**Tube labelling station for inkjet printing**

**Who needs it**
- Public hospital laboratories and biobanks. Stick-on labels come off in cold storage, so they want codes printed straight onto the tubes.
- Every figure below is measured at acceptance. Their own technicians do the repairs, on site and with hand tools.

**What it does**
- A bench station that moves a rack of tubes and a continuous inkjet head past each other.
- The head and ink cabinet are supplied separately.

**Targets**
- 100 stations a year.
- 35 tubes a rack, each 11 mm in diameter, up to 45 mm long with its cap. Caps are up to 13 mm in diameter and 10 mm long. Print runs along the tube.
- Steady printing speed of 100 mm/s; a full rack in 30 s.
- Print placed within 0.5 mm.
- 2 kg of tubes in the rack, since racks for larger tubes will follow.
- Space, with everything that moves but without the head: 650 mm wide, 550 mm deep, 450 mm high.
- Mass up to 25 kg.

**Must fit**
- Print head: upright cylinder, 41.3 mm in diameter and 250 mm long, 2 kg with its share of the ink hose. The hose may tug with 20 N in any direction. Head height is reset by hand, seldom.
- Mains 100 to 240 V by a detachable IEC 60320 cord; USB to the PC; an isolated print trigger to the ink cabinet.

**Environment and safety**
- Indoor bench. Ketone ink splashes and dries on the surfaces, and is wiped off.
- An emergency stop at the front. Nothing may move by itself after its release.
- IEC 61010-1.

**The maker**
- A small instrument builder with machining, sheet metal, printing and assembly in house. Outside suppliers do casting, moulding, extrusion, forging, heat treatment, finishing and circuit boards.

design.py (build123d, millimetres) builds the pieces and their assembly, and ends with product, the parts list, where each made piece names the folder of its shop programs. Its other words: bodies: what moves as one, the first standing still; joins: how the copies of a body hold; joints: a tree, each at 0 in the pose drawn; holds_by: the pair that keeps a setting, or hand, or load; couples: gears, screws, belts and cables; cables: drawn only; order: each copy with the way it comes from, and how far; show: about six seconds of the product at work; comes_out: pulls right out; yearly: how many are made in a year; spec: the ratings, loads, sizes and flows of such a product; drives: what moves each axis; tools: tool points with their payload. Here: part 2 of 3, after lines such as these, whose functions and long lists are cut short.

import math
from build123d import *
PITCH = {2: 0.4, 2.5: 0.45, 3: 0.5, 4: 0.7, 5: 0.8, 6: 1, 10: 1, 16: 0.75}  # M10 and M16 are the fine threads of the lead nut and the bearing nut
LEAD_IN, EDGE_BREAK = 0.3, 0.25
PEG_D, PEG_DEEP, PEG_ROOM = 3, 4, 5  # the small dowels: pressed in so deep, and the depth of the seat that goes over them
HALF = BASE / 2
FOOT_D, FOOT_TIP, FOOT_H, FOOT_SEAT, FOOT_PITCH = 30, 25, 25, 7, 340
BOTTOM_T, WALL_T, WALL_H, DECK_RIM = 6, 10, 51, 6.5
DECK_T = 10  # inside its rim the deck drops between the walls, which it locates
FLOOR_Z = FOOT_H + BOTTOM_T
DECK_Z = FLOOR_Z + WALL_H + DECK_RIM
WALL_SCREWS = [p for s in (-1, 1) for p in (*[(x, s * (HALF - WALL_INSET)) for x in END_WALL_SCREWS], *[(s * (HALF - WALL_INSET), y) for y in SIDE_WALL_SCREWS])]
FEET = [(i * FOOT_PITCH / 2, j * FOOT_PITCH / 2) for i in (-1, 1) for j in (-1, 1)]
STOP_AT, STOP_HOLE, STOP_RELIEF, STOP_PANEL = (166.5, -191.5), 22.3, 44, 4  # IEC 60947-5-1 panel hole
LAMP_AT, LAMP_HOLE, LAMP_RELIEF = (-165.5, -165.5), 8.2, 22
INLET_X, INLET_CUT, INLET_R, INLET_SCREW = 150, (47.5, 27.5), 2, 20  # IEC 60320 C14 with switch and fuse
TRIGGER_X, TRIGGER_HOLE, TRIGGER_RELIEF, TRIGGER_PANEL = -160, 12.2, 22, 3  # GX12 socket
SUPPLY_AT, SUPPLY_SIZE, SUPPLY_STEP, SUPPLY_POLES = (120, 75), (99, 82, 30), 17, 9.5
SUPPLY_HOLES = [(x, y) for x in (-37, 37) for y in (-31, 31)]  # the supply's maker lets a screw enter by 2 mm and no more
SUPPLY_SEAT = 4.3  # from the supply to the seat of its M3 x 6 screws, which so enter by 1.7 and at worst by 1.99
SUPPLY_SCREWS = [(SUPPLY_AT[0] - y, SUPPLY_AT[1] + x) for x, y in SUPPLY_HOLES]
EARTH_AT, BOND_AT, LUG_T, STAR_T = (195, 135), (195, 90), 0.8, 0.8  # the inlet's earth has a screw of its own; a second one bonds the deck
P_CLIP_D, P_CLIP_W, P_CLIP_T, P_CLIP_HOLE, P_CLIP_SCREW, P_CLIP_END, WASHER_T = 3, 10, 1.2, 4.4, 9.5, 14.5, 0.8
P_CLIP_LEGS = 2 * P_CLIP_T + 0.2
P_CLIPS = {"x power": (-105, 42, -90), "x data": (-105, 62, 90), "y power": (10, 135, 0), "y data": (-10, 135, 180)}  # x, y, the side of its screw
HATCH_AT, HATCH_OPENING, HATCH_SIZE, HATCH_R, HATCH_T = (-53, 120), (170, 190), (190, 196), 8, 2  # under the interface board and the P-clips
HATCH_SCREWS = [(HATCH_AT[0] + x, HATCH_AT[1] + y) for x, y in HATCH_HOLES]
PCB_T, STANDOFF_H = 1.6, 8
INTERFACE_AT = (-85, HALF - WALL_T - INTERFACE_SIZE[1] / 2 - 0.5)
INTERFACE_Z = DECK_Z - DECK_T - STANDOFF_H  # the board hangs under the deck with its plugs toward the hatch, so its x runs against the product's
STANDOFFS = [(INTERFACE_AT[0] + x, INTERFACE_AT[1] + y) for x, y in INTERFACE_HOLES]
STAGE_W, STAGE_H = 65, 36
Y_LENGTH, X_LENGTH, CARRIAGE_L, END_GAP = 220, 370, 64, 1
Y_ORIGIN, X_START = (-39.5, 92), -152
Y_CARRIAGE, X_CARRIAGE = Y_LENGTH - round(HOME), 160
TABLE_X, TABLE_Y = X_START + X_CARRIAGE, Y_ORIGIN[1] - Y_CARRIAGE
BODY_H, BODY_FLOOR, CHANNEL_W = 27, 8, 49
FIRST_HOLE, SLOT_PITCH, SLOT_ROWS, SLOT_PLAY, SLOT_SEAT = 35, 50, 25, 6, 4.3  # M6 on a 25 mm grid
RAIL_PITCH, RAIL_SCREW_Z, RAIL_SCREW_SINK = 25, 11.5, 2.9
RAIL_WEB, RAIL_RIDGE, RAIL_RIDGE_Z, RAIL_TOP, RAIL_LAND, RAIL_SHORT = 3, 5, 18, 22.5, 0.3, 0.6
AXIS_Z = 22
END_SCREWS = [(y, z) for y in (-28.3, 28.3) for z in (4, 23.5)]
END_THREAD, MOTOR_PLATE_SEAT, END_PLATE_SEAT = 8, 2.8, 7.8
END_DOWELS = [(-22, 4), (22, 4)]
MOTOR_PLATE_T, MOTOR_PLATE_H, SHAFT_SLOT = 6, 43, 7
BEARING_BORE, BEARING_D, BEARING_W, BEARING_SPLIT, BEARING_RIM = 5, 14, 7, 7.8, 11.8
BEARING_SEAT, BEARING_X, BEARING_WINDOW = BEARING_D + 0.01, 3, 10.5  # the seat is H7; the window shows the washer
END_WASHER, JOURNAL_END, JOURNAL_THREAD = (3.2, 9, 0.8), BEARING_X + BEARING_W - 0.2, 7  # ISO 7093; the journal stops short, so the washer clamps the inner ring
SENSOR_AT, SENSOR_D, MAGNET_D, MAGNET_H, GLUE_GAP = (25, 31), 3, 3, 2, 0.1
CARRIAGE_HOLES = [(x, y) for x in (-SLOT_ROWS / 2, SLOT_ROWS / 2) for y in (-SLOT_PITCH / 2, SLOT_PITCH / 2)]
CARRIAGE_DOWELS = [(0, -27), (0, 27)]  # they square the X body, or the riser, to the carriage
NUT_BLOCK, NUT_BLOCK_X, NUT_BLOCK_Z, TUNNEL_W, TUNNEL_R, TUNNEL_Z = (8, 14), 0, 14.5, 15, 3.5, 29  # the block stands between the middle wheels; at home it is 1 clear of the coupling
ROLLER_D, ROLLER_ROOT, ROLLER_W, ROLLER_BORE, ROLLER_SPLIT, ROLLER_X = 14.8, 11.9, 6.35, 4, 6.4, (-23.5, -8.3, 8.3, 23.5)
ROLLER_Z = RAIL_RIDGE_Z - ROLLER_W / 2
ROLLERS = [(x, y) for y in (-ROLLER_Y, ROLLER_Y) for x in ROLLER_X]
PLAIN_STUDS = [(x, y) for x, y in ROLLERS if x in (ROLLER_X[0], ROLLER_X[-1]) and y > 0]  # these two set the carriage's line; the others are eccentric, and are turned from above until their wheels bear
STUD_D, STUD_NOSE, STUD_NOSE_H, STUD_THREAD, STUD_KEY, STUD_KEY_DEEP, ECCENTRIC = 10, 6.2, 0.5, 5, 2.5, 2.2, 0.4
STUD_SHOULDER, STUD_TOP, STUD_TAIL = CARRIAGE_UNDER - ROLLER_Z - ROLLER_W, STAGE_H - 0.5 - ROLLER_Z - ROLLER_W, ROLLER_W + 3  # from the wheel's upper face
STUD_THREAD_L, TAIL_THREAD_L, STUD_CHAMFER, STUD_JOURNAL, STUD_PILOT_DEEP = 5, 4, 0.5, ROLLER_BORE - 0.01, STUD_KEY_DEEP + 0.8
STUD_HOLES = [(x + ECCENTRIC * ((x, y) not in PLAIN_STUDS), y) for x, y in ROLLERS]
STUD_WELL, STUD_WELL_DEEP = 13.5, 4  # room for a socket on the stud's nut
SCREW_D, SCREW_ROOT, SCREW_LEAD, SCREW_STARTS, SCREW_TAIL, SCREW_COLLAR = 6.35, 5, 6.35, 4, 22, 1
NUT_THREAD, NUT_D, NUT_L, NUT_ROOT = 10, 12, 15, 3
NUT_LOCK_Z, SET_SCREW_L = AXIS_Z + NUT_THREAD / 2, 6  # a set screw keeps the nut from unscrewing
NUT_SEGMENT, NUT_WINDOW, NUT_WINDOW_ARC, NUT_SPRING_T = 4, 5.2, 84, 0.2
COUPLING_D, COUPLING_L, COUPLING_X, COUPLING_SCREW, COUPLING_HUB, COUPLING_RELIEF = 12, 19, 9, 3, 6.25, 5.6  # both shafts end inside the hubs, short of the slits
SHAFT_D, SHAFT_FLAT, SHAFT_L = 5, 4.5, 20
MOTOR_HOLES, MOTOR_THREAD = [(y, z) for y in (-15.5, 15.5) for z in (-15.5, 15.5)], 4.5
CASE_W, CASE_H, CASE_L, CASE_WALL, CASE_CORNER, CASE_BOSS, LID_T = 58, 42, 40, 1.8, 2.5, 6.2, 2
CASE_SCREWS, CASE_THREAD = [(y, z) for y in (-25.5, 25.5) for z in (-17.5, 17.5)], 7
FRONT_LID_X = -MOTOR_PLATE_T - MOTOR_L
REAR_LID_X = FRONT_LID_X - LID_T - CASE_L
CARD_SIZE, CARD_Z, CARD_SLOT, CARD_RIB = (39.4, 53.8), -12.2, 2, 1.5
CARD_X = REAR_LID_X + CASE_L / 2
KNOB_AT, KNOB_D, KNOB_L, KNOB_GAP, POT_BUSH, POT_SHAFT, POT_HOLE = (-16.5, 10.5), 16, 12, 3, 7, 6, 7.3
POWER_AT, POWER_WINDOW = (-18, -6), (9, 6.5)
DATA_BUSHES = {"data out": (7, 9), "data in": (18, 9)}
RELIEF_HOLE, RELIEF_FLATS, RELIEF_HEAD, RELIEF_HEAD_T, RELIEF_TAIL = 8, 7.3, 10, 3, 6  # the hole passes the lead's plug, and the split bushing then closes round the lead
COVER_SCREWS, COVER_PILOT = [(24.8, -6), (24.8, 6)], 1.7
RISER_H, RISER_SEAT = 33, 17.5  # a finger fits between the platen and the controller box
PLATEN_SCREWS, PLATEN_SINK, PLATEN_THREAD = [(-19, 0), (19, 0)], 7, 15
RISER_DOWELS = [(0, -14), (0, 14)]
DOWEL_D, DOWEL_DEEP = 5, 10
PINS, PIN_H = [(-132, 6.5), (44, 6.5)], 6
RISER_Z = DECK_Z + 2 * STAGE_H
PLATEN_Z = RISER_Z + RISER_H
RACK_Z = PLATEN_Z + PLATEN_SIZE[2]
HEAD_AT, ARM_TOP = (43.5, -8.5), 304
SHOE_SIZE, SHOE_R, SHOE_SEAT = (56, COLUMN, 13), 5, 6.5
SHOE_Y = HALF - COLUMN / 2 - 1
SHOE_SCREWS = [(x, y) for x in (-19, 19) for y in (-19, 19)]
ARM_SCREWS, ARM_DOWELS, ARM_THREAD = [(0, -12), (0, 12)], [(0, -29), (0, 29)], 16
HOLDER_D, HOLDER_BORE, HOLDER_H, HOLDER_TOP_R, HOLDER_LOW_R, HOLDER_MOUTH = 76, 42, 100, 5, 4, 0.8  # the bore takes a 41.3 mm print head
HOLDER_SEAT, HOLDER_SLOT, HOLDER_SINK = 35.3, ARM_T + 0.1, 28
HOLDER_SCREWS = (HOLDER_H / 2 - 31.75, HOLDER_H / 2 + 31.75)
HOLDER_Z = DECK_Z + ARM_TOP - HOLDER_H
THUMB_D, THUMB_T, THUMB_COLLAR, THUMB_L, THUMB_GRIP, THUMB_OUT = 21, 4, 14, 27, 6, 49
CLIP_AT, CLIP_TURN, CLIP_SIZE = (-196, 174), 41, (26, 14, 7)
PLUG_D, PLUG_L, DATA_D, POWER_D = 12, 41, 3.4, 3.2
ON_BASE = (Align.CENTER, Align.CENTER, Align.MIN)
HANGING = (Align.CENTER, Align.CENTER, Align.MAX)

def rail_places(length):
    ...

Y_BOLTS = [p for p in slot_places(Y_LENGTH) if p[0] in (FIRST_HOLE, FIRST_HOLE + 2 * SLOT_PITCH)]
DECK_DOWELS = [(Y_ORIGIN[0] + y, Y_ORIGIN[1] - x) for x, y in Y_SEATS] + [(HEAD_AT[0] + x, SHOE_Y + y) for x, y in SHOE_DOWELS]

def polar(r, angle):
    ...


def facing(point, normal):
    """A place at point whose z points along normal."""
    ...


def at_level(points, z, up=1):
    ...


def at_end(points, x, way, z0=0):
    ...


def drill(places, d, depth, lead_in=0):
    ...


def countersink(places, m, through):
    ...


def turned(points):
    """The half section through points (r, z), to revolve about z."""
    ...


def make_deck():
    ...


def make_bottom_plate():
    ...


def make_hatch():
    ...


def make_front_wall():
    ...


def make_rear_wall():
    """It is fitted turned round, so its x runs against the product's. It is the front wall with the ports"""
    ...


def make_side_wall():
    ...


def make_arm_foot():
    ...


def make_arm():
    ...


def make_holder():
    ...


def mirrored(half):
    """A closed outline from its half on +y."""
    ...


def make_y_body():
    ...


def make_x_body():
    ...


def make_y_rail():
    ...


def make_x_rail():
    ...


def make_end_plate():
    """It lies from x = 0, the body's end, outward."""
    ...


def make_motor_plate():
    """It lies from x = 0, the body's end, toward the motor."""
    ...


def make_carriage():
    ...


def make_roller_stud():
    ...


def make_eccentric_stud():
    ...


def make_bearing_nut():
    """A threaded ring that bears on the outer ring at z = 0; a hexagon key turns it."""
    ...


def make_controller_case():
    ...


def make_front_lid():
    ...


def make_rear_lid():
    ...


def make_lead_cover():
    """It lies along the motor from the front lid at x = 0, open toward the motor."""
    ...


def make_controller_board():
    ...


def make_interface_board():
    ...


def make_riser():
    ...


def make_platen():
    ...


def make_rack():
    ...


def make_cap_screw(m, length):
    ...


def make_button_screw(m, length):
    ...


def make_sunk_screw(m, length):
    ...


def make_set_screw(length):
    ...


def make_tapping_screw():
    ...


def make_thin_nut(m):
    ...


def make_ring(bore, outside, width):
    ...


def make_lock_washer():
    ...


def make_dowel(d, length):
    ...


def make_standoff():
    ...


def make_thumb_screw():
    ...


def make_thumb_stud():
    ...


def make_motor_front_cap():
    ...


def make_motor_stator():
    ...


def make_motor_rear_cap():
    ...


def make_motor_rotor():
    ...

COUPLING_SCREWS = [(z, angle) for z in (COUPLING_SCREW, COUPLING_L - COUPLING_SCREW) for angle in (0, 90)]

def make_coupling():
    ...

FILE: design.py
def lead_screw(length):
    """Along z from the motor plate: a journal with a flat, the rolled four-start thread, a collar and the bearing journal."""
    end = length - SCREW_COLLAR
    turns = int((end - COUPLING_X - COUPLING_L) // SCREW_LEAD)
    start, step = end - turns * SCREW_LEAD, 360 / SCREW_STARTS
    with BuildSketch() as section:
        with BuildLine():
            for k in range(SCREW_STARTS):
                ThreePointArc(*[polar(SCREW_D / 2, (k + f) * step) for f in (-1 / 6, 0, 1 / 6)])
                ThreePointArc(polar(SCREW_D / 2, (k + 1 / 6) * step), polar(SCREW_ROOT / 2 + 0.05, (k + 1 / 2) * step), polar(SCREW_D / 2, (k + 5 / 6) * step))
        make_face()
    turn = Solid.extrude_linear_with_rotation(section.face(), (0, 0, 0), (0, 0, SCREW_LEAD), 360)
    with BuildPart() as tail:
        with Locations((0, 0, SCREW_TAIL)):
            Cylinder(SHAFT_D / 2, start - SCREW_TAIL, align=ON_BASE)
        chamfer(tail.edges().group_by(Axis.Z)[0], LEAD_IN)
        with Locations((SHAFT_FLAT - SHAFT_D / 2, 0, SCREW_TAIL)):
            Box(1, SHAFT_D, COUPLING_X + COUPLING_L - SCREW_TAIL, align=(Align.MIN, Align.CENTER, Align.MIN), mode=Mode.SUBTRACT)
        add(Pos(0, 0, start) * turn)
    with BuildPart() as journal:
        top = length + JOURNAL_END
        with Locations((0, 0, end)):
            Cylinder(SCREW_D / 2 + 0.02, SCREW_COLLAR + BEARING_X, align=ON_BASE)
            Cylinder(BEARING_BORE / 2 - 0.005, top - end, align=ON_BASE)
        chamfer(journal.edges().group_by(Axis.Z)[-1], LEAD_IN)
        drill(at_level([(0, 0)], top), 3, JOURNAL_THREAD + 1)
        add(Pos(0, 0, end - SCREW_LEAD) * turn)
    flanks = turn.faces().filter_by(GeomType.PLANE, reverse=True)
    between = [Pos(0, 0, start + k * SCREW_LEAD) * flank for k in range(1, turns - 1) for flank in flanks]
    return Solid(Shell([*tail.faces().sort_by(Axis.Z)[:-1], *between, *journal.faces().sort_by(Axis.Z)[1:]]))  # the turns are stitched between the two ends


def make_y_lead_screw():
    return lead_screw(Y_LENGTH)


def make_x_lead_screw():
    return lead_screw(X_LENGTH)


def make_lead_nut():
    """It seats on z = 0 with its mounting thread down; three threaded segments stand inside the shell, each on two thin webs."""
    top, bore = NUT_L, SCREW_D / 2 + 0.06
    with BuildPart() as nut:
        revolve(turned([(bore, -NUT_BLOCK[0] + 0.5), (NUT_THREAD / 2, -NUT_BLOCK[0] + 0.5), (NUT_THREAD / 2, 0), (NUT_D / 2, 0), (NUT_D / 2, top), (bore, top)]), Axis.Z)
        with BuildSketch(Plane.XY.offset(top)):
            for angle in (0, 120, 240):
                SlotArc(CenterArc((0, 0), (NUT_SEGMENT + NUT_WINDOW) / 2, angle - NUT_WINDOW_ARC / 2, NUT_WINDOW_ARC, mode=Mode.PRIVATE), NUT_WINDOW - NUT_SEGMENT)
            with PolarLocations(bore, 3, start_angle=60):
                SlotOverall(3.2, 0.8)
        extrude(amount=NUT_ROOT - NUT_L, mode=Mode.SUBTRACT)
        add(Pos(0, 0, top - 1) * make_ring(NUT_SEGMENT + NUT_WINDOW, NUT_D, 1))  # this lip keeps the springs in
    return nut.part


def make_nut_spring():
    """A leaf whose middle presses a segment inward and whose ends bear on the shell."""
    tip = polar(NUT_WINDOW - 0.01, NUT_WINDOW_ARC / 2 - 4)
    outer = [(tip[0], -tip[1]), (NUT_SEGMENT + NUT_SPRING_T, -1), (NUT_SEGMENT + NUT_SPRING_T, 1), tip]
    with BuildPart() as spring:
        with BuildSketch(Plane.XY.offset(NUT_ROOT)):
            Polygon(*outer, *[(x - NUT_SPRING_T, y) for x, y in reversed(outer)], align=None)
        extrude(amount=NUT_L - NUT_ROOT - 1)
    return spring.part


def make_roller_tyre():
    """The outer ring with its shields: a 90 degree groove between two bevelled rims."""
    groove, middle = (ROLLER_D - ROLLER_ROOT) / 2, ROLLER_W / 2
    root, rim, inner, shield = ROLLER_ROOT / 2 - 0.02, ROLLER_D / 2 - 0.02, ROLLER_SPLIT / 2 + 0.05, 5
    lower = [(inner, 0.15), (shield, 0.15), (shield, 0), (root, 0), (rim, groove), (rim, middle - groove)]
    with BuildPart() as tyre:
        revolve(turned([*lower, (root, middle), *[(r, ROLLER_W - z) for r, z in reversed(lower)]]), Axis.Z)
    return tyre.part


def make_bearing_outer_ring():
    with BuildPart() as ring:
        Cylinder(BEARING_D / 2, BEARING_W, align=ON_BASE)
        chamfer(ring.edges().filter_by(GeomType.CIRCLE), 0.2)
        Hole(BEARING_SPLIT / 2 + 0.05)
        drill(at_level([(0, 0)], BEARING_W) + at_level([(0, 0)], 0, -1), BEARING_RIM, 0.3)  # the shields lie back from the faces
    return ring.part


def make_home_sensor():
    with BuildPart() as sensor:
        Cylinder(SENSOR_D / 2, MOTOR_PLATE_T, align=HANGING)
    return sensor.part


# ---------------------------------------------------------------- bought: controls and connectors
POT_BODY, POT_THREAD_L, POT_REACH = (9.5, 11, 7), 5, 13


def make_pot_body():
    """A 9 mm potentiometer; it seats on the lid's inner face at z = 0."""
    with BuildPart() as body:
        Box(*POT_BODY, align=HANGING)
        Cylinder(POT_BUSH / 2, POT_THREAD_L - 0.3, align=ON_BASE)
        with Locations((0, 0, -POT_BODY[2])), GridLocations(2.5, 0, 3, 1):
            Box(1, 0.3, 3, align=HANGING)
        drill(at_level([(0, 0)], POT_THREAD_L), POT_SHAFT + 0.1, POT_THREAD_L + 3)
    return body.part


def make_pot_shaft():
    with BuildPart() as shaft:
        with Locations((0, 0, POT_REACH)):
            Cylinder(POT_SHAFT / 2, POT_REACH + 2.95, align=HANGING)
        with Locations((1.5, 0, POT_REACH)):
            Box(2, POT_SHAFT, 7, align=(Align.MIN, Align.CENTER, Align.MAX), mode=Mode.SUBTRACT)
    return shaft.part


def make_panel_nut(thread, flats, height):
    with BuildPart() as nut:
        with BuildSketch():
            RegularPolygon(flats / 2, 6, major_radius=False)
            Circle(thread / 2, mode=Mode.SUBTRACT)
        extrude(amount=height)
    return nut.part


KNOB_SCREW_Z = 4.5


def make_jog_knob():
    with BuildPart() as knob:
        Cylinder(KNOB_D / 2, KNOB_L, align=ON_BASE)
        chamfer(knob.edges().filter_by(GeomType.CIRCLE), 0.6)
        drill(at_level([(0, 0)], 0, -1), POT_SHAFT + 0.05, KNOB_L - 3)
        drill([facing((KNOB_D / 2, 0, KNOB_SCREW_Z), (1, 0, 0))], 3, KNOB_D / 2)
    return knob.part


def make_power_socket():
    """It snaps into the lid from outside; its flange seats on z = 0."""
    width, height = POWER_WINDOW[0] - 0.2, POWER_WINDOW[1] - 0.2
    with BuildPart() as socket:
        Box(width + 1.6, height + 1.6, 1.5, align=ON_BASE)
        Box(width, height, LID_T + 5, align=HANGING)
        with BuildSketch(Plane.XZ):
            Polygon(*mirrored([(width / 2, -LID_T - 3), (width / 2 + 0.5, -LID_T - 0.05)]), align=None)
        extrude(amount=1.5, both=True)
        with Locations((0, 0, 1.5)):
            Box(width - 1.6, height - 1.6, 6, align=HANGING, mode=Mode.SUBTRACT)
    return socket.part


def make_power_plug():
    width, height = POWER_WINDOW[0] - 1.9, POWER_WINDOW[1] - 1.9
    with BuildPart() as plug:
        with Locations((0, 0, 1.5)):
            Box(width, height, 5.9, align=HANGING)
            Box(width + 1.5, height + 2.4, 7, align=ON_BASE)
        with Locations((0, height / 2 + 1.2, 3)):
            Box(3, 1.2, 4, align=(Align.CENTER, Align.MIN, Align.MIN))  # latch, which also keys it
    return plug.part


def make_strain_relief():
    """Two hinged halves, drawn closed on the lead; the head seats on the lid at z = 0."""
    neck, bore, barb = RELIEF_HOLE / 2 - 0.1, DATA_D / 2, -LID_T - 0.1
    with BuildPart() as bushing:
        revolve(turned([(bore, 0), (neck, 0), (neck, barb), (neck + 0.6, barb), (neck - 0.8, -RELIEF_TAIL), (bore, -RELIEF_TAIL)]), Axis.Z)
        Box(RELIEF_FLATS - 0.2, 2 * RELIEF_HOLE, RELIEF_TAIL, align=HANGING, mode=Mode.INTERSECT)
        add(make_ring(DATA_D, RELIEF_HEAD, RELIEF_HEAD_T))
        fillet(bushing.faces().sort_by(Axis.Z)[-1].outer_wire().edges(), 0.8)
        with Locations((0, bore, -RELIEF_TAIL / 2), (0, -bore, RELIEF_HEAD_T / 2)):
            Box(DATA_D, 0.6, 1)  # these ridges bite into the sheath
        Box(2 * RELIEF_HOLE, 0.3, RELIEF_TAIL, align=HANGING, mode=Mode.SUBTRACT)
        Box(RELIEF_HEAD, 0.3, RELIEF_HEAD_T, align=(Align.MAX, Align.CENTER, Align.MIN), mode=Mode.SUBTRACT)  # the other side of the head is the hinge
    return bushing.part


def make_data_plug():
    """A mini-DIN plug along z, from the cable's end."""
    r = PLUG_D / 2
    with BuildPart() as plug:
        revolve(turned([(0, 0), (2.6, 0), (3.6, 10), (r - 1, 12), (r, 15), (r, PLUG_L - 8), (r - 0.6, PLUG_L - 7), (0, PLUG_L - 7)]), Axis.Z)
        with Locations(*[(0, 0, z) for z in (3, 5.5, 8)]):
            add(make_ring(4.6, 9, 0.8), mode=Mode.SUBTRACT)
        add(make_data_plug_shell(), mode=Mode.SUBTRACT)
    return plug.part


def make_data_plug_shell():
    with BuildPart() as shell:
        with Locations((0, 0, PLUG_L - 14)):
            Cylinder(4.75, 14, align=ON_BASE)
            Cylinder(5.2, 1, align=ON_BASE)  # the moulding grips this rim
        drill(at_level([(0, 0)], PLUG_L), 8.7, 6)
        with Locations((0, 0, PLUG_L - 6)), PolarLocations(2.9, 6):
            Cylinder(0.35, 5, align=ON_BASE)
    return shell.part


def make_cable_clip():
    length, width, height = CLIP_SIZE
    with BuildPart() as clip:
        Box(length, width, height, align=ON_BASE)
        fillet(clip.edges().filter_by(Axis.X).group_by(Axis.Z)[-1], 2)
        with Locations((0, 0, height / 2)):
            Box(length, width - 2.4, height - 2.4, mode=Mode.SUBTRACT)
        with Locations((0, width / 2, 1.2)):
            Box(length, 4, 1.5, align=ON_BASE, mode=Mode.SUBTRACT)
    return clip.part


STOP_DISC, STOP_DISC_T, STOP_COLLAR, STOP_HEAD, STOP_RISE, STOP_TRAVEL = 60, 1, 28.6, 40, 32.5, 4
STOP_SKIRT_Z, STOP_THREAD_L, STOP_DEEP = 13, 13, 46


def make_stop_body():
    """The collar seats on the legend disc at z = 0."""
    r = STOP_COLLAR / 2
    with BuildPart() as body:
        revolve(turned([(0, -STOP_THREAD_L), (11, -STOP_THREAD_L), (11, 0), (r + 1.3, 0), (r + 1.3, 2), (r, 3), (r, STOP_SKIRT_Z + 6), (0, STOP_SKIRT_Z + 6)]), Axis.Z)
    return body.part


def make_stop_head():
    r, rim = STOP_HEAD / 2, STOP_RISE - 5
    with BuildPart() as head:
        with Locations((0, 0, STOP_RISE)):
            Cylinder(r, STOP_RISE - rim, align=HANGING)
        fillet(head.edges().group_by(Axis.Z)[-1], 2)
        with Locations((0, 0, rim)), PolarLocations(r + 0.15, 48):
            Cylinder(0.7, 2.8, align=ON_BASE, mode=Mode.SUBTRACT)
        with Locations((0, 0, STOP_SKIRT_Z)):
            Cylinder(STOP_COLLAR / 2 + 1.2, rim - STOP_SKIRT_Z, align=ON_BASE)
            Cylinder(STOP_COLLAR / 2 + 0.1, 6 + STOP_TRAVEL, align=ON_BASE, mode=Mode.SUBTRACT)
        with BuildSketch(Plane.XY.offset(STOP_RISE)):  # arrows that show the way to release it
            for a in (0, 120, 240):
                SlotArc(CenterArc((0, 0), 13, a, 75, mode=Mode.PRIVATE), 1.2)
                with Locations(Location((*polar(13, a), 0), (0, 0, a + 30))):
                    RegularPolygon(2.8, 3)
        extrude(amount=-0.6, mode=Mode.SUBTRACT)
    return head.part


def make_stop_nut():
    with BuildPart() as nut:
        Cylinder(14.5, 6, align=HANGING)
        with PolarLocations(14.5, 12):
            Cylinder(1.4, 6, align=HANGING, mode=Mode.SUBTRACT)
        Hole(11)
    return nut.part


def make_stop_contacts():
    with BuildPart() as contacts:
        with Locations((0, 0, -STOP_THREAD_L)):
            Box(29.5, 29.5, 6, align=HANGING)
            fillet(contacts.edges().filter_by(Axis.Z), 2)
            Box(38, 10, STOP_DEEP - STOP_THREAD_L, align=HANGING)
        with Locations((0, 0, 8 - STOP_DEEP)), GridLocations(38, 0, 2, 1):
            Box(12, 4.5, 4.5, mode=Mode.SUBTRACT)  # wire entries
        drill(at_level([(-14, 0), (14, 0)], -STOP_DEEP, -1), 6.5, 2)
    return contacts.part


LAMP_BARREL, LAMP_LENS = 18, 5.6


def make_lamp_bezel():
    with BuildPart() as bezel:
        Cylinder(4.8, 1.2, align=ON_BASE)
        chamfer(bezel.edges().group_by(Axis.Z)[-1], 0.6)
        Cylinder(4, LAMP_BARREL, align=HANGING)
        drill(at_level([(0, 0)], 1.2), LAMP_LENS, 3.2)
        drill(at_level([(0, 0)], -1), LAMP_LENS + 0.8, 1)
    return bezel.part


def make_lamp_lens():
    with BuildPart() as lens:
        with Locations((0, 0, -2)):
            Cylinder(LAMP_LENS / 2, 6.5, align=ON_BASE)
            Cylinder(LAMP_LENS / 2 + 0.4, 1, align=ON_BASE)
        fillet(lens.edges().group_by(Axis.Z)[-1], LAMP_LENS / 2 - 0.2)
    return lens.part


INLET_FLANGE, INLET_BEHIND, INLET_PINS_X, INLET_SWITCH_X = 3, 24, -13.5, 14
INLET_TABS = {"earth": (INLET_PINS_X + 2, 0), "fuse in": (0, 10), "fuse out": (0, -10),
              **{f"{core}{end}": (x, side * y) for core, side in (("live", 1), ("neutral", -1))
                 for end, x, y in ((" pin", INLET_PINS_X - 2, 7), (" in", INLET_SWITCH_X - 3.5, 4), ("", INLET_SWITCH_X + 3.5, 4))}}


def make_inlet():
    """Its flange seats on the wall at z = 0; the cord plugs in from +z."""
    with BuildPart() as inlet:
        with BuildSketch():
            RectangleRounded(INLET_CUT[0] + 4, 31, 2)
            with Locations((0, -INLET_SCREW), (0, INLET_SCREW)):
                Circle(5)
            make_hull()
        extrude(amount=INLET_FLANGE)
        with BuildSketch():
            RectangleRounded(INLET_CUT[0] - 0.4, INLET_CUT[1] - 0.4, INLET_R + 0.3)
        extrude(amount=-INLET_BEHIND)
        with BuildSketch(Plane.XY.offset(INLET_FLANGE)):
            with Locations((INLET_PINS_X, 0)):
                Polygon((-8.3, 12.3), (-8.3, -12.3), (3.3, -12.3), (8.3, -7.3), (8.3, 7.3), (3.3, 12.3), align=None)
        extrude(amount=-16.5, mode=Mode.SUBTRACT)
        with Locations(*[(INLET_PINS_X + x, y, -14) for x, y in ((-2, -7), (-2, 7), (2, 0))]):
            Box(4, 2, 15.5, align=ON_BASE)
        with Locations(*[(x, y, -INLET_BEHIND) for x, y in INLET_TABS.values()]):
            Box(4.8, 0.8, 8, align=HANGING)
        with Locations((INLET_SWITCH_X, 0, INLET_FLANGE)):
            Box(13, 19.2, 9, align=HANGING, mode=Mode.SUBTRACT)  # the rocker's well
        with BuildSketch(Plane.XY.offset(INLET_FLANGE)):  # fuse drawer
            Rectangle(8, 24)
            Rectangle(7, 23, mode=Mode.SUBTRACT)
        extrude(amount=-1.5, mode=Mode.SUBTRACT)
        countersink(at_level([(0, -INLET_SCREW), (0, INLET_SCREW)], INLET_FLANGE), 3, INLET_FLANGE)
    return inlet.part


def make_inlet_rocker():
    with BuildPart() as rocker:
        with BuildSketch(Plane.YZ):
            Polygon((-8.2, -3), (8.2, -3), (8.8, 3.2), (0, 1.8), (-8.8, 3.2), align=None)
        extrude(amount=6.4, both=True)
    return rocker.part


def make_trigger_socket():
    """A GX12 socket; its flange seats on the wall's inside at z = 0."""
    with BuildPart() as socket:
        revolve(turned([(0, -6.5), (6, -6.5), (6, -2), (7.5, -2), (7.5, 0), (6, 0), (6, 9.1), (5.6, 9.5), (4.8, 9.5), (4.8, 1), (0, 1)]), Axis.Z)
        with Locations((0, 0, -10)), PolarLocations(2.7, 2):
            Cylinder(0.5, 17.5, align=ON_BASE)
    return socket.part


SUPPLY_TERMINALS = {name: (SUPPLY_SIZE[0] / 2 - SUPPLY_STEP / 2, (k + 0.5) * SUPPLY_POLES + 3 - SUPPLY_SIZE[1] / 2) for k, name in enumerate(("live", "neutral", "earth", "minus", "plus"))}


def make_power_supply():
    length, width, height = SUPPLY_SIZE
    x, y = SUPPLY_TERMINALS["earth"]
    with BuildPart() as supply:
        with Locations((-SUPPLY_STEP / 2, 0, 0)):
            Box(length - SUPPLY_STEP, width, height, align=ON_BASE)
        Box(length, width, 4, align=ON_BASE)
        with Locations((x - 1, y, 0)):
            Box(SUPPLY_STEP - 2, 5 * SUPPLY_POLES + 1.5, height - 13, align=ON_BASE)
            with GridLocations(0, SUPPLY_POLES, 1, 6):
                Box(SUPPLY_STEP - 2, 1.5, height - 5, align=ON_BASE)
        with Locations(*[(*p, height - 13) for p in SUPPLY_TERMINALS.values()]):
            Cylinder(3.3, 2.5, align=ON_BASE)
        with Locations((-SUPPLY_STEP / 2, 0, height)), GridLocations(8, 8, 8, 8):
            Cylinder(2.5, 1, align=HANGING, mode=Mode.SUBTRACT)
        drill(at_level(SUPPLY_HOLES, 0, -1), 3, 3)
    return supply.part


def make_ring_terminal():
    with BuildPart() as terminal:
        with BuildSketch():
            Circle(4)
            Rectangle(8, 2.8, align=(Align.MIN, Align.CENTER))
            Circle(2.15, mode=Mode.SUBTRACT)
        extrude(amount=LUG_T)
        with BuildSketch(Plane.YZ.offset(7)):
            with Locations((0, 2.2)):
                Circle(2.15)
                Circle(1.1, mode=Mode.SUBTRACT)
        extrude(amount=10)
    return terminal.part


def make_p_clip():
    """The lead runs along y above x = 0; the screw goes through both legs at +x."""
    r, bend, upper = (P_CLIP_D + P_CLIP_T) / 2, 1 + P_CLIP_T / 2, P_CLIP_LEGS - P_CLIP_T / 2  # to the middle of the band
    fall = math.degrees(math.asin((r + P_CLIP_T / 2 - upper - bend) / (r + bend)))
    root = polar(r + bend, fall)[0]
    with BuildPart() as clip:
        with BuildLine(Plane.XZ) as path:
            Line((P_CLIP_END, P_CLIP_T / 2), (0, P_CLIP_T / 2))
            CenterArc((0, r + P_CLIP_T / 2), r, -90, -270 - fall)
            CenterArc((root, upper + bend), bend, 180 - fall, 90 + fall)
            Line((root, upper), (P_CLIP_END, upper))
        with BuildSketch(Plane(origin=(P_CLIP_END, 0, P_CLIP_T / 2), x_dir=(0, 1, 0), z_dir=(-1, 0, 0))):
            Rectangle(P_CLIP_W, P_CLIP_T)
        sweep(path=path.line)
        drill(at_level([(P_CLIP_SCREW, 0)], P_CLIP_LEGS), P_CLIP_HOLE, P_CLIP_LEGS)
        fillet(clip.edges().filter_by(Axis.Z).group_by(Axis.X)[-1], 0.4 * P_CLIP_W)
    return clip.part


def make_rubber_foot():
    with BuildPart() as foot:
        Cone(FOOT_TIP / 2, FOOT_D / 2, FOOT_H, align=HANGING)
        fillet(foot.edges().group_by(Axis.Z)[0], 1.9)
        drill(at_level([(0, 0)], -FOOT_H, -1), 5.3, FOOT_H)
        drill(at_level([(0, 0)], -FOOT_H, -1), 11, FOOT_H - FOOT_SEAT)
        with Locations((0, 0, -FOOT_SEAT)):
            Cylinder(6.3, 1, align=ON_BASE, mode=Mode.SUBTRACT)  # the washer is moulded in
    return foot.part


# ---------------------------------------------------------------- places
Y_STAGE = Location((*Y_ORIGIN, DECK_Z), (0, 0, -90))
X_STAGE = Location((X_START, TABLE_Y, DECK_Z + STAGE_H))
STAGES = [(Y_STAGE, Y_LENGTH, Y_CARRIAGE), (X_STAGE, X_LENGTH, X_CARRIAGE)]
ALONG = Plane.YZ.location  # x across the stage, y up, z along the travel
BACK = ALONG * Rot(0, 180, 0)  # z toward the motor's end
SHAFT_TURN = Rot(0, 0, 45)  # the flats and set screws look up
KNOB_TURN = Rot(0, 0, 60)
SHOE = Pos(HEAD_AT[0], SHOE_Y, DECK_Z)
HOLDER = Pos(*HEAD_AT, HOLDER_Z)
TABLE = Pos(TABLE_X, TABLE_Y, 0)
STOP = Pos(*STOP_AT, DECK_Z + STOP_DISC_T)
LAMP = Pos(*LAMP_AT, DECK_Z)
INLET = Location((INLET_X, HALF, FLOOR_Z + WALL_H / 2), (-90, 0, 0))
TRIGGER = Location((TRIGGER_X, HALF - TRIGGER_PANEL, FLOOR_Z + WALL_H / 2), (-90, 0, 0))
SUPPLY = Location((*SUPPLY_AT, FLOOR_Z), (0, 0, 90))

INTERFACE = Location((*INTERFACE_AT, INTERFACE_Z), (0, 180, 0))
EARTH = Location((*EARTH_AT, FLOOR_Z), (0, 0, 90))
BOND_FLOOR, BOND_DECK = Location((*BOND_AT, FLOOR_Z), (0, 0, -90)), Location((*BOND_AT, DECK_Z - DECK_T), (180, 0, 90))
LUGS = [EARTH, BOND_FLOOR, BOND_DECK]
P_CLIP_PLACES = [Location((x, y, DECK_Z - DECK_T), (180, 0, -side)) for x, y, side in P_CLIPS.values()]
CLIP = Location((*CLIP_AT, DECK_Z), (0, 0, CLIP_TURN))
THUMB = facing((HEAD_AT[0], HEAD_AT[1] - THUMB_OUT, HOLDER_Z + HOLDER_H / 2), (0, -1, 0))
FREE_PLUGS = [facing((-238, 120, DECK_Z - 5), (-0.2, -1, -0.25)), facing((-193, 0, DECK_Z + PLUG_D / 2), (0.87, 0.5, 0))]


def both(*places):
    """These places on the Y stage, then on the X stage."""
    return [stage * place for stage, _, _ in STAGES for place in places]


def at_far_end(*places):
    return [stage * Pos(length, 0, 0) * place for stage, length, _ in STAGES for place in places]


def on_carriage(*places):
    return [stage * Pos(at, 0, 0) * place for stage, _, at in STAGES for place in places]


def on_axis(x, at=(0, 0), way=ALONG):
    return Pos(x, at[0], AXIS_Z + at[1]) * way


def rail_seats(stage, length):
    return [stage * Pos(length / 2, 0, 0) * Rot(0, 0, turn) * Pos(0, -CHANNEL_W / 2, 0) for turn in (0, 180)]


MOTOR_PLACE = on_axis(-MOTOR_PLATE_T)
COUPLING_PLACE = on_axis(COUPLING_X) * SHAFT_TURN
NUT_PLACE = on_axis(NUT_BLOCK_X + NUT_BLOCK[0] / 2)
POT_PLACE = on_axis(REAR_LID_X, KNOB_AT, BACK)
KNOB_PLACE = POT_PLACE * KNOB_TURN * Pos(0, 0, LID_T + KNOB_GAP)
POWER_PLACE = on_axis(REAR_LID_X - LID_T, POWER_AT, BACK)
CARD_PLACE = Pos(CARD_X, 0, AXIS_Z + CARD_Z)
BEARING_PLACE = on_axis(BEARING_X)
STUD_PLACES = {plain: [Pos(*hole, ROLLER_Z + ROLLER_W) for hole, at in zip(STUD_HOLES, ROLLERS) if (at in PLAIN_STUDS) == plain] for plain in (True, False)}

if __name__ == "__main__":
    side_wall, end_plate, motor_plate, carriage = make_side_wall(), make_end_plate(), make_motor_plate(), make_carriage()
    y_rail, x_rail, stud, eccentric, bearing_nut = make_y_rail(), make_x_rail(), make_roller_stud(), make_eccentric_stud(), make_bearing_nut()
    case, front_lid, rear_lid, lead_cover, card = make_controller_case(), make_front_lid(), make_rear_lid(), make_lead_cover(), make_controller_board()
    front_cap, stator, rear_cap, rotor = make_motor_front_cap(), make_motor_stator(), make_motor_rear_cap(), make_motor_rotor()
    coupling, lead_nut, nut_spring, sensor, magnet = make_coupling(), make_lead_nut(), make_nut_spring(), make_home_sensor(), make_dowel(MAGNET_D, MAGNET_H)
    tyre, roller_hub = make_roller_tyre(), make_ring(ROLLER_BORE, ROLLER_SPLIT, ROLLER_W)
    outer_ring, inner_ring, end_washer = make_bearing_outer_ring(), make_ring(BEARING_BORE, BEARING_SPLIT, BEARING_W), make_ring(*END_WASHER)
    pot, pot_shaft, pot_nut, knob, grub6 = make_pot_body(), make_pot_shaft(), make_panel_nut(POT_BUSH, 10, 2), make_jog_knob(), make_set_screw(SET_SCREW_L)
    power_socket, power_plug, relief, plug, plug_shell = make_power_socket(), make_power_plug(), make_strain_relief(), make_data_plug(), make_data_plug_shell()
    rubber_foot, foot_washer, standoff, nut4, nut5, grub3 = make_rubber_foot(), make_ring(5.3, 12.6, 1), make_standoff(), make_thin_nut(4), make_thin_nut(5), make_set_screw(3)
    m2x8, m3x8, m3x14, m5x12 = make_cap_screw(2, 8), make_cap_screw(3, 8), make_cap_screw(3, 14), make_cap_screw(5, 12)
    lug, lock_washer, p_clip, washer, m4x6, m4x8 = make_ring_terminal(), make_lock_washer(), make_p_clip(), make_ring(4.3, 9, WASHER_T), make_cap_screw(4, 6), make_cap_screw(4, 8)
    m6x12, m6x16, m6x20, m6x25 = (make_cap_screw(6, length) for length in (12, 16, 20, 25))
    sunk3x8, sunk3x10, sunk4x16 = make_sunk_screw(3, 8), make_sunk_screw(3, 10), make_sunk_screw(4, 16)
    button25, button3, tapping, dowel3, dowel5, rack_pin = make_button_screw(2.5, 8), make_button_screw(3, 6), make_tapping_screw(), make_dowel(PEG_D, 2 * PEG_DEEP), make_dowel(DOWEL_D, 20), make_dowel(DOWEL_D, DOWEL_DEEP + PIN_H)

    assembly = Compound(children=[
        Pos(0, 0, DECK_Z) * make_deck(),  # Deck-1
        Pos(0, 0, FOOT_H) * make_bottom_plate(),  # Bottom plate-1
        Pos(0, WALL_T - HALF, FLOOR_Z) * make_front_wall(),  # Front wall-1
        Rot(0, 0, 180) * Pos(0, WALL_T - HALF, FLOOR_Z) * make_rear_wall(),  # Rear wall-1
        *[Rot(0, 0, turn) * Pos(0, WALL_T - HALF, FLOOR_Z) * side_wall for turn in (-90, 90)],  # Side wall
        *[p * sunk4x16 for p in at_level(WALL_SCREWS, FOOT_H, -1) + at_level(WALL_SCREWS, DECK_Z)],  # Wall screw
        *[Pos(x, y, FOOT_H) * rubber_foot for x, y in FEET],  # Rubber foot
        *[Pos(x, y, FOOT_H - FOOT_SEAT) * foot_washer for x, y in FEET],  # Rubber foot washer
        *[p * m5x12 for p in at_level(FEET, FOOT_H - FOOT_SEAT, -1)],  # Rubber foot screw
        SUPPLY * make_power_supply(),  # Power supply-1
        *[p * button3 for p in at_level(SUPPLY_SCREWS, FLOOR_Z - SUPPLY_SEAT, -1)],  # Supply screw
        Pos(*HATCH_AT, FOOT_H - HATCH_T) * make_hatch(),  # Hatch-1
        *[p * button3 for p in at_level(HATCH_SCREWS, FOOT_H - HATCH_T, -1)],  # Hatch screw
        *[p * dowel3 for p in at_level(DECK_DOWELS, DECK_Z - PEG_DEEP)],  # Deck dowel
        *[p * lug for p in LUGS],  # Earth terminal
        *[p * Pos(0, 0, LUG_T) * lock_washer for p in LUGS],  # Earth lock washer
        *[p * Pos(0, 0, LUG_T + STAR_T) * m4x6 for p in LUGS],  # Earth screw
        *[p * p_clip for p in P_CLIP_PLACES],  # P-clip
        *[p * Pos(P_CLIP_SCREW, 0, P_CLIP_LEGS) * washer for p in P_CLIP_PLACES],  # P-clip washer
        *[p * Pos(P_CLIP_SCREW, 0, P_CLIP_LEGS + WASHER_T) * m4x8 for p in P_CLIP_PLACES],  # P-clip screw
        *[p * standoff for p in at_level(STANDOFFS, DECK_Z - DECK_T, -1)],  # Standoff
        INTERFACE * make_interface_board(),  # Interface board-1
        *[p * button3 for p in at_level(STANDOFFS, INTERFACE_Z - PCB_T, -1)],  # Board screw
        INLET * make_inlet(),  # Mains inlet-1
        INLET * Location((INLET_SWITCH_X, 0, INLET_FLANGE - 1), (9, 0, 0)) * make_inlet_rocker(),  # Mains switch rocker-1
        *[INLET * Pos(0, s * INLET_SCREW, INLET_FLANGE) * sunk3x8 for s in (-1, 1)],  # Inlet screw
        TRIGGER * make_trigger_socket(),  # Trigger socket-1
        TRIGGER * Pos(0, 0, TRIGGER_PANEL) * make_panel_nut(12, 14, 2),  # Trigger socket nut-1
        Pos(*STOP_AT, DECK_Z) * make_ring(STOP_HOLE, STOP_DISC, STOP_DISC_T),  # Stop legend disc-1
        STOP * make_stop_body(),  # Emergency stop body-1
        STOP * make_stop_head(),  # Emergency stop head-1
        STOP * Pos(0, 0, -STOP_DISC_T - STOP_PANEL) * make_stop_nut(),  # Emergency stop nut-1
        STOP * make_stop_contacts(),  # Emergency stop contacts-1
        LAMP * make_lamp_bezel(),  # Lamp bezel-1
        LAMP * make_lamp_lens(),  # Lamp lens-1
        LAMP * Pos(0, 0, -STOP_PANEL - 2) * make_panel_nut(8, 10, 2),  # Lamp nut-1

        SHOE * make_arm_foot(),  # Arm foot-1
        SHOE * Pos(0, 0, SHOE_SIZE[2]) * make_arm(),  # Arm-1
        HOLDER * make_holder(),  # Head holder-1
        *[SHOE * p * m6x16 for p in at_level(SHOE_SCREWS, SHOE_SEAT)],  # Arm foot screw
        *[SHOE * p * m6x20 for p in at_level(ARM_SCREWS, SHOE_SIZE[2] - SHOE_SEAT, -1)],  # Arm screw
        *[HOLDER * facing((0, HOLDER_SINK, z), (0, -1, 0)) * m6x20 for z in HOLDER_SCREWS],  # Arm screw
        *[SHOE * Pos(x, y, SHOE_SIZE[2] + DOWEL_DEEP - 20) * dowel5 for x, y in ARM_DOWELS],  # Dowel
        THUMB * make_thumb_screw(),  # Thumb screw head-1
        THUMB * make_thumb_stud(),  # Thumb screw stud-1

        Y_STAGE * make_y_body(),  # Y body-1
        X_STAGE * make_x_body(),  # X body-1
        *[p * y_rail for p in rail_seats(Y_STAGE, Y_LENGTH)],  # Y rail
        *[p * x_rail for p in rail_seats(X_STAGE, X_LENGTH)],  # X rail
        *[stage * facing((x, s * (STAGE_W / 2 - RAIL_SCREW_SINK), RAIL_SCREW_Z), (0, s, 0)) * m2x8 for stage, length, _ in STAGES for s in (-1, 1) for x in rail_places(length)],  # Rail screw
        *[Y_STAGE * p * m6x12 for p in at_level(Y_BOLTS, SLOT_SEAT)],  # Stage screw, thread lock
        *[Y_STAGE * Pos(Y_CARRIAGE, 0, STAGE_H) * p * m6x12 for p in at_level(CARRIAGE_HOLES, SLOT_SEAT)],  # Stage screw, thread lock
        *[p * motor_plate for p in both(Pos())],  # Motor plate
        *[p * end_plate for p in at_far_end(Pos())],  # End plate
        *[p * m3x8 for p in both(*at_end(END_SCREWS, -MOTOR_PLATE_SEAT, -1))],  # Motor plate screw
        *[p * m3x14 for p in at_far_end(*at_end(END_SCREWS, END_PLATE_SEAT, 1))],  # End plate screw
        *[p * dowel3 for p in both(*at_end(END_DOWELS, PEG_DEEP, -1))],  # Motor plate dowel
        *[p * dowel3 for p in at_far_end(*at_end(END_DOWELS, -PEG_DEEP, 1))],  # End plate dowel
        *[p * sensor for p in both(*at_end([SENSOR_AT], 0, 1))],  # Home sensor
        *[p * front_cap for p in both(MOTOR_PLACE)],  # Motor front cap
        *[p * stator for p in both(MOTOR_PLACE)],  # Motor stator
        *[p * rear_cap for p in both(MOTOR_PLACE)],  # Motor rear cap
        *[p * rotor for p in both(MOTOR_PLACE * SHAFT_TURN)],  # Motor rotor
        *[p * sunk3x10 for p in both(*at_end(MOTOR_HOLES, 0, 1, AXIS_Z))],  # Motor screw
        *[p * coupling for p in both(COUPLING_PLACE)],  # Coupling
        *[p * grub3 for p in both(*[COUPLING_PLACE * facing((*polar(3 + (SHAFT_D / 2 if angle else SHAFT_FLAT - SHAFT_D / 2), angle), z), (*polar(1, angle), 0)) for z, angle in COUPLING_SCREWS])],  # Coupling set screw
        Y_STAGE * on_axis(0) * SHAFT_TURN * make_y_lead_screw(),  # Y lead screw-1
        X_STAGE * on_axis(0) * SHAFT_TURN * make_x_lead_screw(),  # X lead screw-1
        *[p * outer_ring for p in at_far_end(BEARING_PLACE)],  # Bearing outer ring
        *[p * inner_ring for p in at_far_end(BEARING_PLACE)],  # Bearing inner ring
        *[p * bearing_nut for p in at_far_end(BEARING_PLACE)],  # Bearing nut, thread lock
        *[p * end_washer for p in at_far_end(BEARING_PLACE * Pos(0, 0, BEARING_W))],  # Bearing washer
        *[p * button3 for p in at_far_end(BEARING_PLACE * Pos(0, 0, BEARING_W + END_WASHER[2]))],  # Bearing screw, thread lock
        *[p * carriage for p in on_carriage(Pos())],  # Carriage
        *[p * dowel3 for p in on_carriage(*at_level(CARRIAGE_DOWELS, STAGE_H - PEG_DEEP))],  # Carriage dowel
        *[p * magnet for p in on_carriage(*at_end([SENSOR_AT], -CARRIAGE_L / 2, 1))],  # Home magnet
        on_carriage(NUT_PLACE)[0] * lead_nut,  # Y lead nut-1
        on_carriage(NUT_PLACE)[1] * lead_nut,  # X lead nut-1
        *[on_carriage(NUT_PLACE)[0] * Rot(0, 0, turn) * nut_spring for turn in (0, 120, 240)],  # Y nut spring
        *[on_carriage(NUT_PLACE)[1] * Rot(0, 0, turn) * nut_spring for turn in (0, 120, 240)],  # X nut spring
        *[p * grub6 for p in on_carriage(Pos(NUT_BLOCK_X, 0, NUT_LOCK_Z + SET_SCREW_L))],  # Lead nut set screw
        *[p * eccentric for p in on_carriage(*STUD_PLACES[False])],  # Eccentric stud
        *[p * stud for p in on_carriage(*STUD_PLACES[True])],  # Roller stud
        *[p * tyre for p in on_carriage(*[Pos(x, y, ROLLER_Z) for x, y in ROLLERS])],  # Roller outer ring
        *[p * roller_hub for p in on_carriage(*[Pos(x, y, ROLLER_Z) for x, y in ROLLERS])],  # Roller inner ring
        *[p * nut5 for p in on_carriage(*at_level(STUD_HOLES, STAGE_H - STUD_WELL_DEEP))],  # Stud nut, thread lock
        *[p * nut4 for p in on_carriage(*at_level(ROLLERS, ROLLER_Z, -1))],  # Roller nut, thread lock

        *[p * front_lid for p in both(on_axis(FRONT_LID_X - LID_T))],  # Front lid
        *[p * case for p in both(Pos(REAR_LID_X, 0, AXIS_Z))],  # Controller case
        *[p * rear_lid for p in both(on_axis(REAR_LID_X - LID_T))],  # Rear lid
        *[p * button25 for p in both(*at_end(CASE_SCREWS, FRONT_LID_X, 1, AXIS_Z), *at_end(CASE_SCREWS, REAR_LID_X - LID_T, -1, AXIS_Z))],  # Lid screw
        *[p * button3 for p in both(*at_end(MOTOR_HOLES, FRONT_LID_X - LID_T, -1, AXIS_Z))],  # Controller screw
        *[p * lead_cover for p in both(Pos(FRONT_LID_X, 0, AXIS_Z))],  # Lead cover
        *[p * tapping for p in both(*at_end(COVER_SCREWS, FRONT_LID_X - LID_T, -1, AXIS_Z))],  # Cover screw
        *[p * card for p in both(CARD_PLACE)],  # Controller board
        *[p * pot for p in both(POT_PLACE)],  # Jog potentiometer
        *[p * pot_shaft for p in both(POT_PLACE * KNOB_TURN)],  # Jog potentiometer shaft
        *[p * pot_nut for p in both(POT_PLACE * Pos(0, 0, LID_T))],  # Jog potentiometer nut
        *[p * knob for p in both(KNOB_PLACE)],  # Jog knob
        *[p * grub6 for p in both(KNOB_PLACE * facing((1.5 + SET_SCREW_L, 0, KNOB_SCREW_Z), (1, 0, 0)))],  # Knob set screw
        *[p * power_socket for p in both(POWER_PLACE)],  # Power socket
        *[p * power_plug for p in both(POWER_PLACE)],  # Power plug
        *[p * relief for p in both(*[on_axis(REAR_LID_X - LID_T, at, BACK) for at in DATA_BUSHES.values()])],  # Strain relief
        *[p * plug for p in FREE_PLUGS],  # Data plug
        *[p * plug_shell for p in FREE_PLUGS],  # Data plug shell
        CLIP * make_cable_clip(),  # Cable clip-1

        TABLE * Pos(0, 0, RISER_Z) * make_riser(),  # Riser-1
        *[TABLE * p * m6x25 for p in at_level(CARRIAGE_HOLES, RISER_Z + RISER_SEAT) + at_level(PLATEN_SCREWS, RACK_Z - PLATEN_SINK)],  # Table screw
        *[TABLE * Pos(x, y, PLATEN_Z - DOWEL_DEEP) * dowel5 for x, y in RISER_DOWELS],  # Dowel
        TABLE * Pos(0, 0, PLATEN_Z) * make_platen(),  # Platen-1
        *[TABLE * Pos(x, y, RACK_Z - DOWEL_DEEP) * rack_pin for x, y in PINS],  # Rack pin
        TABLE * Pos(0, 0, RACK_Z) * make_rack(),  # Rack-1
    ])


# ---------------------------------------------------------------- the product
AL, PLUM, BLACK = "aluminium 6061-T6", "#6e5057 anodised aluminium", "#26272b anodised aluminium"
STEPPER = "NEMA stepper motor 17, 42 x 46, D shaft 5 x 20, 0.5 N m at 1.7 A, 3.2 mH, both caps tapped, stack nickel plated"
ROLLER = "V guide wheel W0, double-row angular contact ball bearing roller, 4 x 14.8 x 6.35, 650 N radial, 123 N axial"
BEARING = "double-row angular contact ball bearing 30/5-2Z, 5 x 14 x 7, C 1810 N, C0 950 N"
POT = "rotary potentiometer 9 mm, 10k linear, centre detent, D shaft 6, M7"
ESTOP = "emergency stop button 22 mm, 40 mm head, twist release, 1 NC, 6 A"
PILOT_LAMP = "panel indicator lamp 8 mm, LED, 12 V DC, green glass lens, nickel plated bezel"
MAINS = "IEC 60320 C14 power entry module AC-01, 10 A, with two-pole polyamide rocker and a 5 x 20 fuse T2A in its drawer"
GX12 = "GX12 circular panel socket with nut, 2 pins, 5 A"
RUBBER_FOOT = "tapered rubber bumper foot 30 x 25 with steel washer, for M5, 14 kg"
THUMB_SCREW = "knurled thumb screw M6 x 27, with collar, head 21 x 8"
POWER_PLUG = "panel connector with latching plug, 2 poles, keyed, 3 A"
MINI_DIN = "mini-DIN plug, 6 pins, polyamide, moulded on its lead"
LEAD_SCREWS = [f"lead screw 6.35 x 6.35 lead, 4 starts, PTFE coated, {length + JOURNAL_END - SCREW_TAIL:.0f} long, with anti-backlash nut" for length in (Y_LENGTH, X_LENGTH)]
Y, X = 0, 1
PER_STAGE = {"Rail screw": (2 * len(rail_places(Y_LENGTH)), 2 * len(rail_places(X_LENGTH))), "Lid screw": (8, 8),
             **dict.fromkeys(("Roller outer ring", "Roller inner ring", "Roller nut, thread lock", "Stud nut, thread lock"), (8, 8)), "Eccentric stud": (6, 6),
             **dict.fromkeys(("Stage screw, thread lock", "Motor plate screw", "End plate screw", "Motor screw", "Coupling set screw", "Controller screw"), (4, 4)),
             **dict.fromkeys(("Motor plate dowel", "End plate dowel", "Carriage dowel", "Roller stud", "Cover screw", "Strain relief"), (2, 2))}


def copies(name, count, first=1):
    return [f"{name}-{k}" for k in range(first, first + count)]


def of(k, *names):
    """The copies of these pieces that belong to stage k."""
    return [copy for name in names for counts in [PER_STAGE.get(name, (1, 1))] for copy in copies(name, counts[k], 1 + k * counts[Y])]


def own(k, name, count=1):
    """The copies of a piece that only stage k has."""
    return copies(f"{'YX'[k]} {name}", count)


def made(folder, finish, material=AL, **more):
    return {"folder": folder, "material": material, "finish": finish, **more}


def unit(name, material, finish, grams, *threads, **more):
    return {"bought": name, "material": material, "finish": finish, "grams": grams, **({"threads": list(threads)} if threads else {}), **more}


def thread(male, d, pitch, start, end):
    return {"male": male, "d": d, "pitch": pitch, "from": list(start), "to": list(end)}


def axial(male, d, pitch, z0, z1, at=(0, 0)):
    return thread(male, d, pitch, (*at, z0), (*at, z1))


def stud_threads(offset):
    return [axial(True, STUD_THREAD, PITCH[STUD_THREAD], STUD_TOP, STUD_TOP - STUD_THREAD_L), axial(True, ROLLER_BORE, PITCH[ROLLER_BORE], -STUD_TAIL, TAIL_THREAD_L - STUD_TAIL, (-offset, 0))]


def screw(name):
    return {"bought": name, "finish": "stainless steel"}


def point(place, *p):
    return [round(v, 3) for v in (place * Pos(*p)).position]


def way(place, *d):
    return [round(b - a, 4) for a, b in zip(place.position, (place * Pos(*d)).position)]


def put(names, direction=None, travel=30, **more):
    return {"put": names if isinstance(names, list) else [names], **({"from": list(direction), "travel": travel} if direction else {}), **more}


UP, DOWN, REAR, FRONT, LEFT = (0, 0, 1), (0, 0, -1), (0, 1, 0), (0, -1, 0), (-1, 0, 0)
MOTOR_CASE = ("Motor front cap", "Motor stator", "Motor rear cap")


def fixed_parts(k):
    return own(k, "body") + own(k, "rail", 2) + of(k, "Rail screw", "Stage screw, thread lock", "Motor plate", "End plate", "Motor plate screw", "End plate screw", "Motor plate dowel", "End plate dowel",
                                                   "Home sensor", *MOTOR_CASE, "Motor screw", "Bearing outer ring", "Bearing nut, thread lock", "Front lid", "Controller case", "Rear lid", "Lid screw", "Controller screw",
                                                   "Lead cover", "Cover screw", "Controller board", "Jog potentiometer", "Jog potentiometer nut", "Power socket", "Power plug", "Strain relief")


def carriage_parts(k):
    return own(k, "lead nut") + own(k, "nut spring", 3) + of(k, "Carriage", "Carriage dowel", "Home magnet", "Lead nut set screw", "Eccentric stud", "Roller stud", "Roller inner ring",
                                                             "Roller nut, thread lock", "Stud nut, thread lock")


def stage_bodies(k):
    a = "yx"[k]
    return {f"{a} screw": own(k, "lead screw") + of(k, "Motor rotor", "Coupling", "Coupling set screw", "Bearing inner ring", "Bearing washer", "Bearing screw, thread lock"),
            f"{a} knob": of(k, "Jog potentiometer shaft", "Jog knob", "Knob set screw"),
            **{f"{a} roller {n}": [copy] for n, copy in enumerate(of(k, "Roller outer ring"), 1)}}


def stage_joints(k, fixed, moving):
    a, (stage, _, at) = "yx"[k], STAGES[k]
    return [{"name": f"{a} screw", "type": "hinge", "on": fixed, "moves": f"{a} screw", "at": point(stage, 0, 0, AXIS_Z), "axis": way(stage, 1, 0, 0)},
            {"name": f"{a} jog", "type": "hinge", "on": fixed, "moves": f"{a} knob", "at": point(stage * POT_PLACE, 0, 0, 0), "axis": way(stage, -1, 0, 0), "range": [-150, 150],
             "holds_by": of(k, "Jog potentiometer shaft", "Jog potentiometer")},
            *[{"name": f"{a} roller {n}", "type": "hinge", "on": moving, "moves": f"{a} roller {n}", "at": point(stage, at + x, y, RAIL_RIDGE_Z), "axis": [0, 0, 1]} for n, (x, y) in enumerate(ROLLERS, 1)]]


def stage_couples(k):
    a, sense = "yx"[k], (1, -1)[k]  # the Y axis counts toward its motor, the X axis away from it
    return [{"follows": f"{a} screw", "drive": a, "ratio": sense * 360 / SCREW_LEAD, "between": own(k, "lead screw") + own(k, "lead nut"), "unit": True},
            *[{"follows": f"{a} roller {n + 1}", "drive": a, "friction": True, "between": [copy, own(k, "rail", 2)[ROLLERS[n][1] > 0]]} for n, copy in enumerate(of(k, "Roller outer ring"))]]


def stage_joins(k):
    body, (motor_plate, carriage, rear_lid) = own(k, "body")[0], of(k, "Motor plate", "Carriage", "Rear lid")
    return [*[[dowel, body, "press"] for dowel in of(k, "Motor plate dowel", "End plate dowel")], *[[dowel, carriage, "press"] for dowel in of(k, "Carriage dowel")],
            [*of(k, "Home sensor"), motor_plate, "glue"], [*of(k, "Home magnet"), carriage, "glue"], *[[part, rear_lid, "snap"] for part in of(k, "Power socket", "Strain relief")]]


def channel_steps(k):
    stage = STAGES[k][0]
    screws = of(k, "Rail screw")
    half = len(screws) // 2
    return [put(of(k, "Motor plate dowel"), way(stage, -1, 0, 0), 10), put(of(k, "End plate dowel"), way(stage, 1, 0, 0), 10), put(own(k, "rail", 2), UP),
            put(screws[:half], way(stage, 0, -1, 0), 15), put(screws[half:], way(stage, 0, 1, 0), 15)]

def drive_steps(k):
    a, (stage, length, at) = "yx"[k], STAGES[k]
    far, near = way(stage, 1, 0, 0), way(stage, -1, 0, 0)
    lid_screws, grub, plain, eccentric = of(k, "Lid screw"), of(k, "Coupling set screw"), iter(of(k, "Roller stud")), iter(of(k, "Eccentric stud"))
    wheels = list(zip([next(plain if place in PLAIN_STUDS else eccentric) for place in ROLLERS], of(k, "Roller inner ring"), of(k, "Roller outer ring"), of(k, "Roller nut, thread lock")))
    grub_ways = [way(stage * COUPLING_PLACE, *polar(1, angle), 0) for _, angle in COUPLING_SCREWS]
    return [
        {"group": f"{a} carriage", "steps": [
            put(of(k, "Carriage")), put(of(k, "Carriage dowel"), UP, 10), put(of(k, "Home magnet"), near, 5), put(own(k, "lead nut") + own(k, "nut spring", 3), far, 45), put(of(k, "Lead nut set screw"), UP, 12),
            *[step for n, (stud, inner, outer, nut) in enumerate(wheels, 1)
              for step in ({"group": f"{a} wheel {n}", "steps": [put(stud), put([inner, outer], DOWN, 15), put(nut, DOWN, 10)]}, put(f"@{a} wheel {n}", DOWN, 30))],
            put(of(k, "Stud nut, thread lock"), UP, 10)]},
        put(f"@{a} carriage", far, length - at + 50),  # it runs in with the eccentrics slack; a hexagon key from above turns each until its wheel bears, and a socket locks its nut
        {"group": f"{a} motor", "steps": [
            put(of(k, "Motor plate")), put(of(k, "Home sensor"), near, 10), put(of(k, *MOTOR_CASE, "Motor rotor"), near), put(of(k, "Motor screw"), far, 15),
            put(of(k, "Coupling"), far, 15), put(grub[0], grub_ways[0], 8), put(grub[1], grub_ways[1], 8)]},
        put(f"@{a} motor", near, 40), put(of(k, "Motor plate screw"), near, 60),
        put(own(k, "lead screw"), far, length),
        {"group": f"{a} end", "steps": [put(of(k, "End plate")), put(of(k, "Bearing outer ring", "Bearing inner ring"), near, 15), put(of(k, "Bearing nut, thread lock"), near, 8)]},
        put(f"@{a} end", far, 20), put(of(k, "End plate screw"), far, 20), put(of(k, "Bearing washer"), far, 8), put(of(k, "Bearing screw, thread lock"), far, 12),
        put(grub[2], grub_ways[2], 8), put(grub[3], grub_ways[3], 8),  # the coupling is locked on the screw last, so that the fixed bearing alone sets the screw's place along its axis
        {"group": f"{a} case", "steps": [put(of(k, "Front lid")), put(of(k, "Lead cover"), far, 10), put(of(k, "Cover screw"), near, 12), put(of(k, "Controller case"), near, 10), put(lid_screws[:4], far, 12)]},
        put(f"@{a} case", near, 55), put(of(k, "Controller screw"), near, 50), put(of(k, "Controller board"), near, 45),  # all six plugs go on while the board still stands out of the case
        {"group": f"{a} lid", "steps": [
            put(of(k, "Rear lid")), put(of(k, "Strain relief"), near, 10), put(of(k, "Power socket"), near, 12), put(of(k, "Jog potentiometer", "Jog potentiometer shaft"), far, 20),
            put(of(k, "Jog potentiometer nut"), near, 15), put(of(k, "Jog knob"), near, 15), put(of(k, "Knob set screw"), way(stage * KNOB_PLACE, 1, 0, 0), 10)]},
        put(f"@{a} lid", near, 20), put(lid_screws[4:], near, 25), put(of(k, "Power plug"), near, 12)]


def cable(d, finish, *stations):
    """A lead through (body, point) or (body, point, direction); with no direction it heads from the point before to the one after."""
    through = []
    for n, (body, p, *heading) in enumerate(stations):
        before, here, after = (Vector(stations[min(max(i, 0), len(stations) - 1)][1]) for i in (n - 1, n, n + 1))
        chords = [c.normalized() for c in (here - before, after - here) if c.length]
        along = Vector(heading[0]) if heading else sum(chords[1:], chords[0])
        through.append([body, [round(v, 2) for v in p], [round(v, 3) for v in along.normalized()]])
    return {"d": d, "finish": finish, "through": through}


def on(k, x, y, z, *heading):
    """A station in the coordinates of stage k, z from the motor's axis."""
    stage = STAGES[k][0]
    return (("frame", "saddle")[k], point(stage, x, y, AXIS_Z + z), *([way(stage, *heading)] if heading else []))


def over(x, y, height, *heading):
    """A station at a height over the deck; below it if negative."""
    return ("frame", (x, y, DECK_Z + height), *([heading] if heading else []))
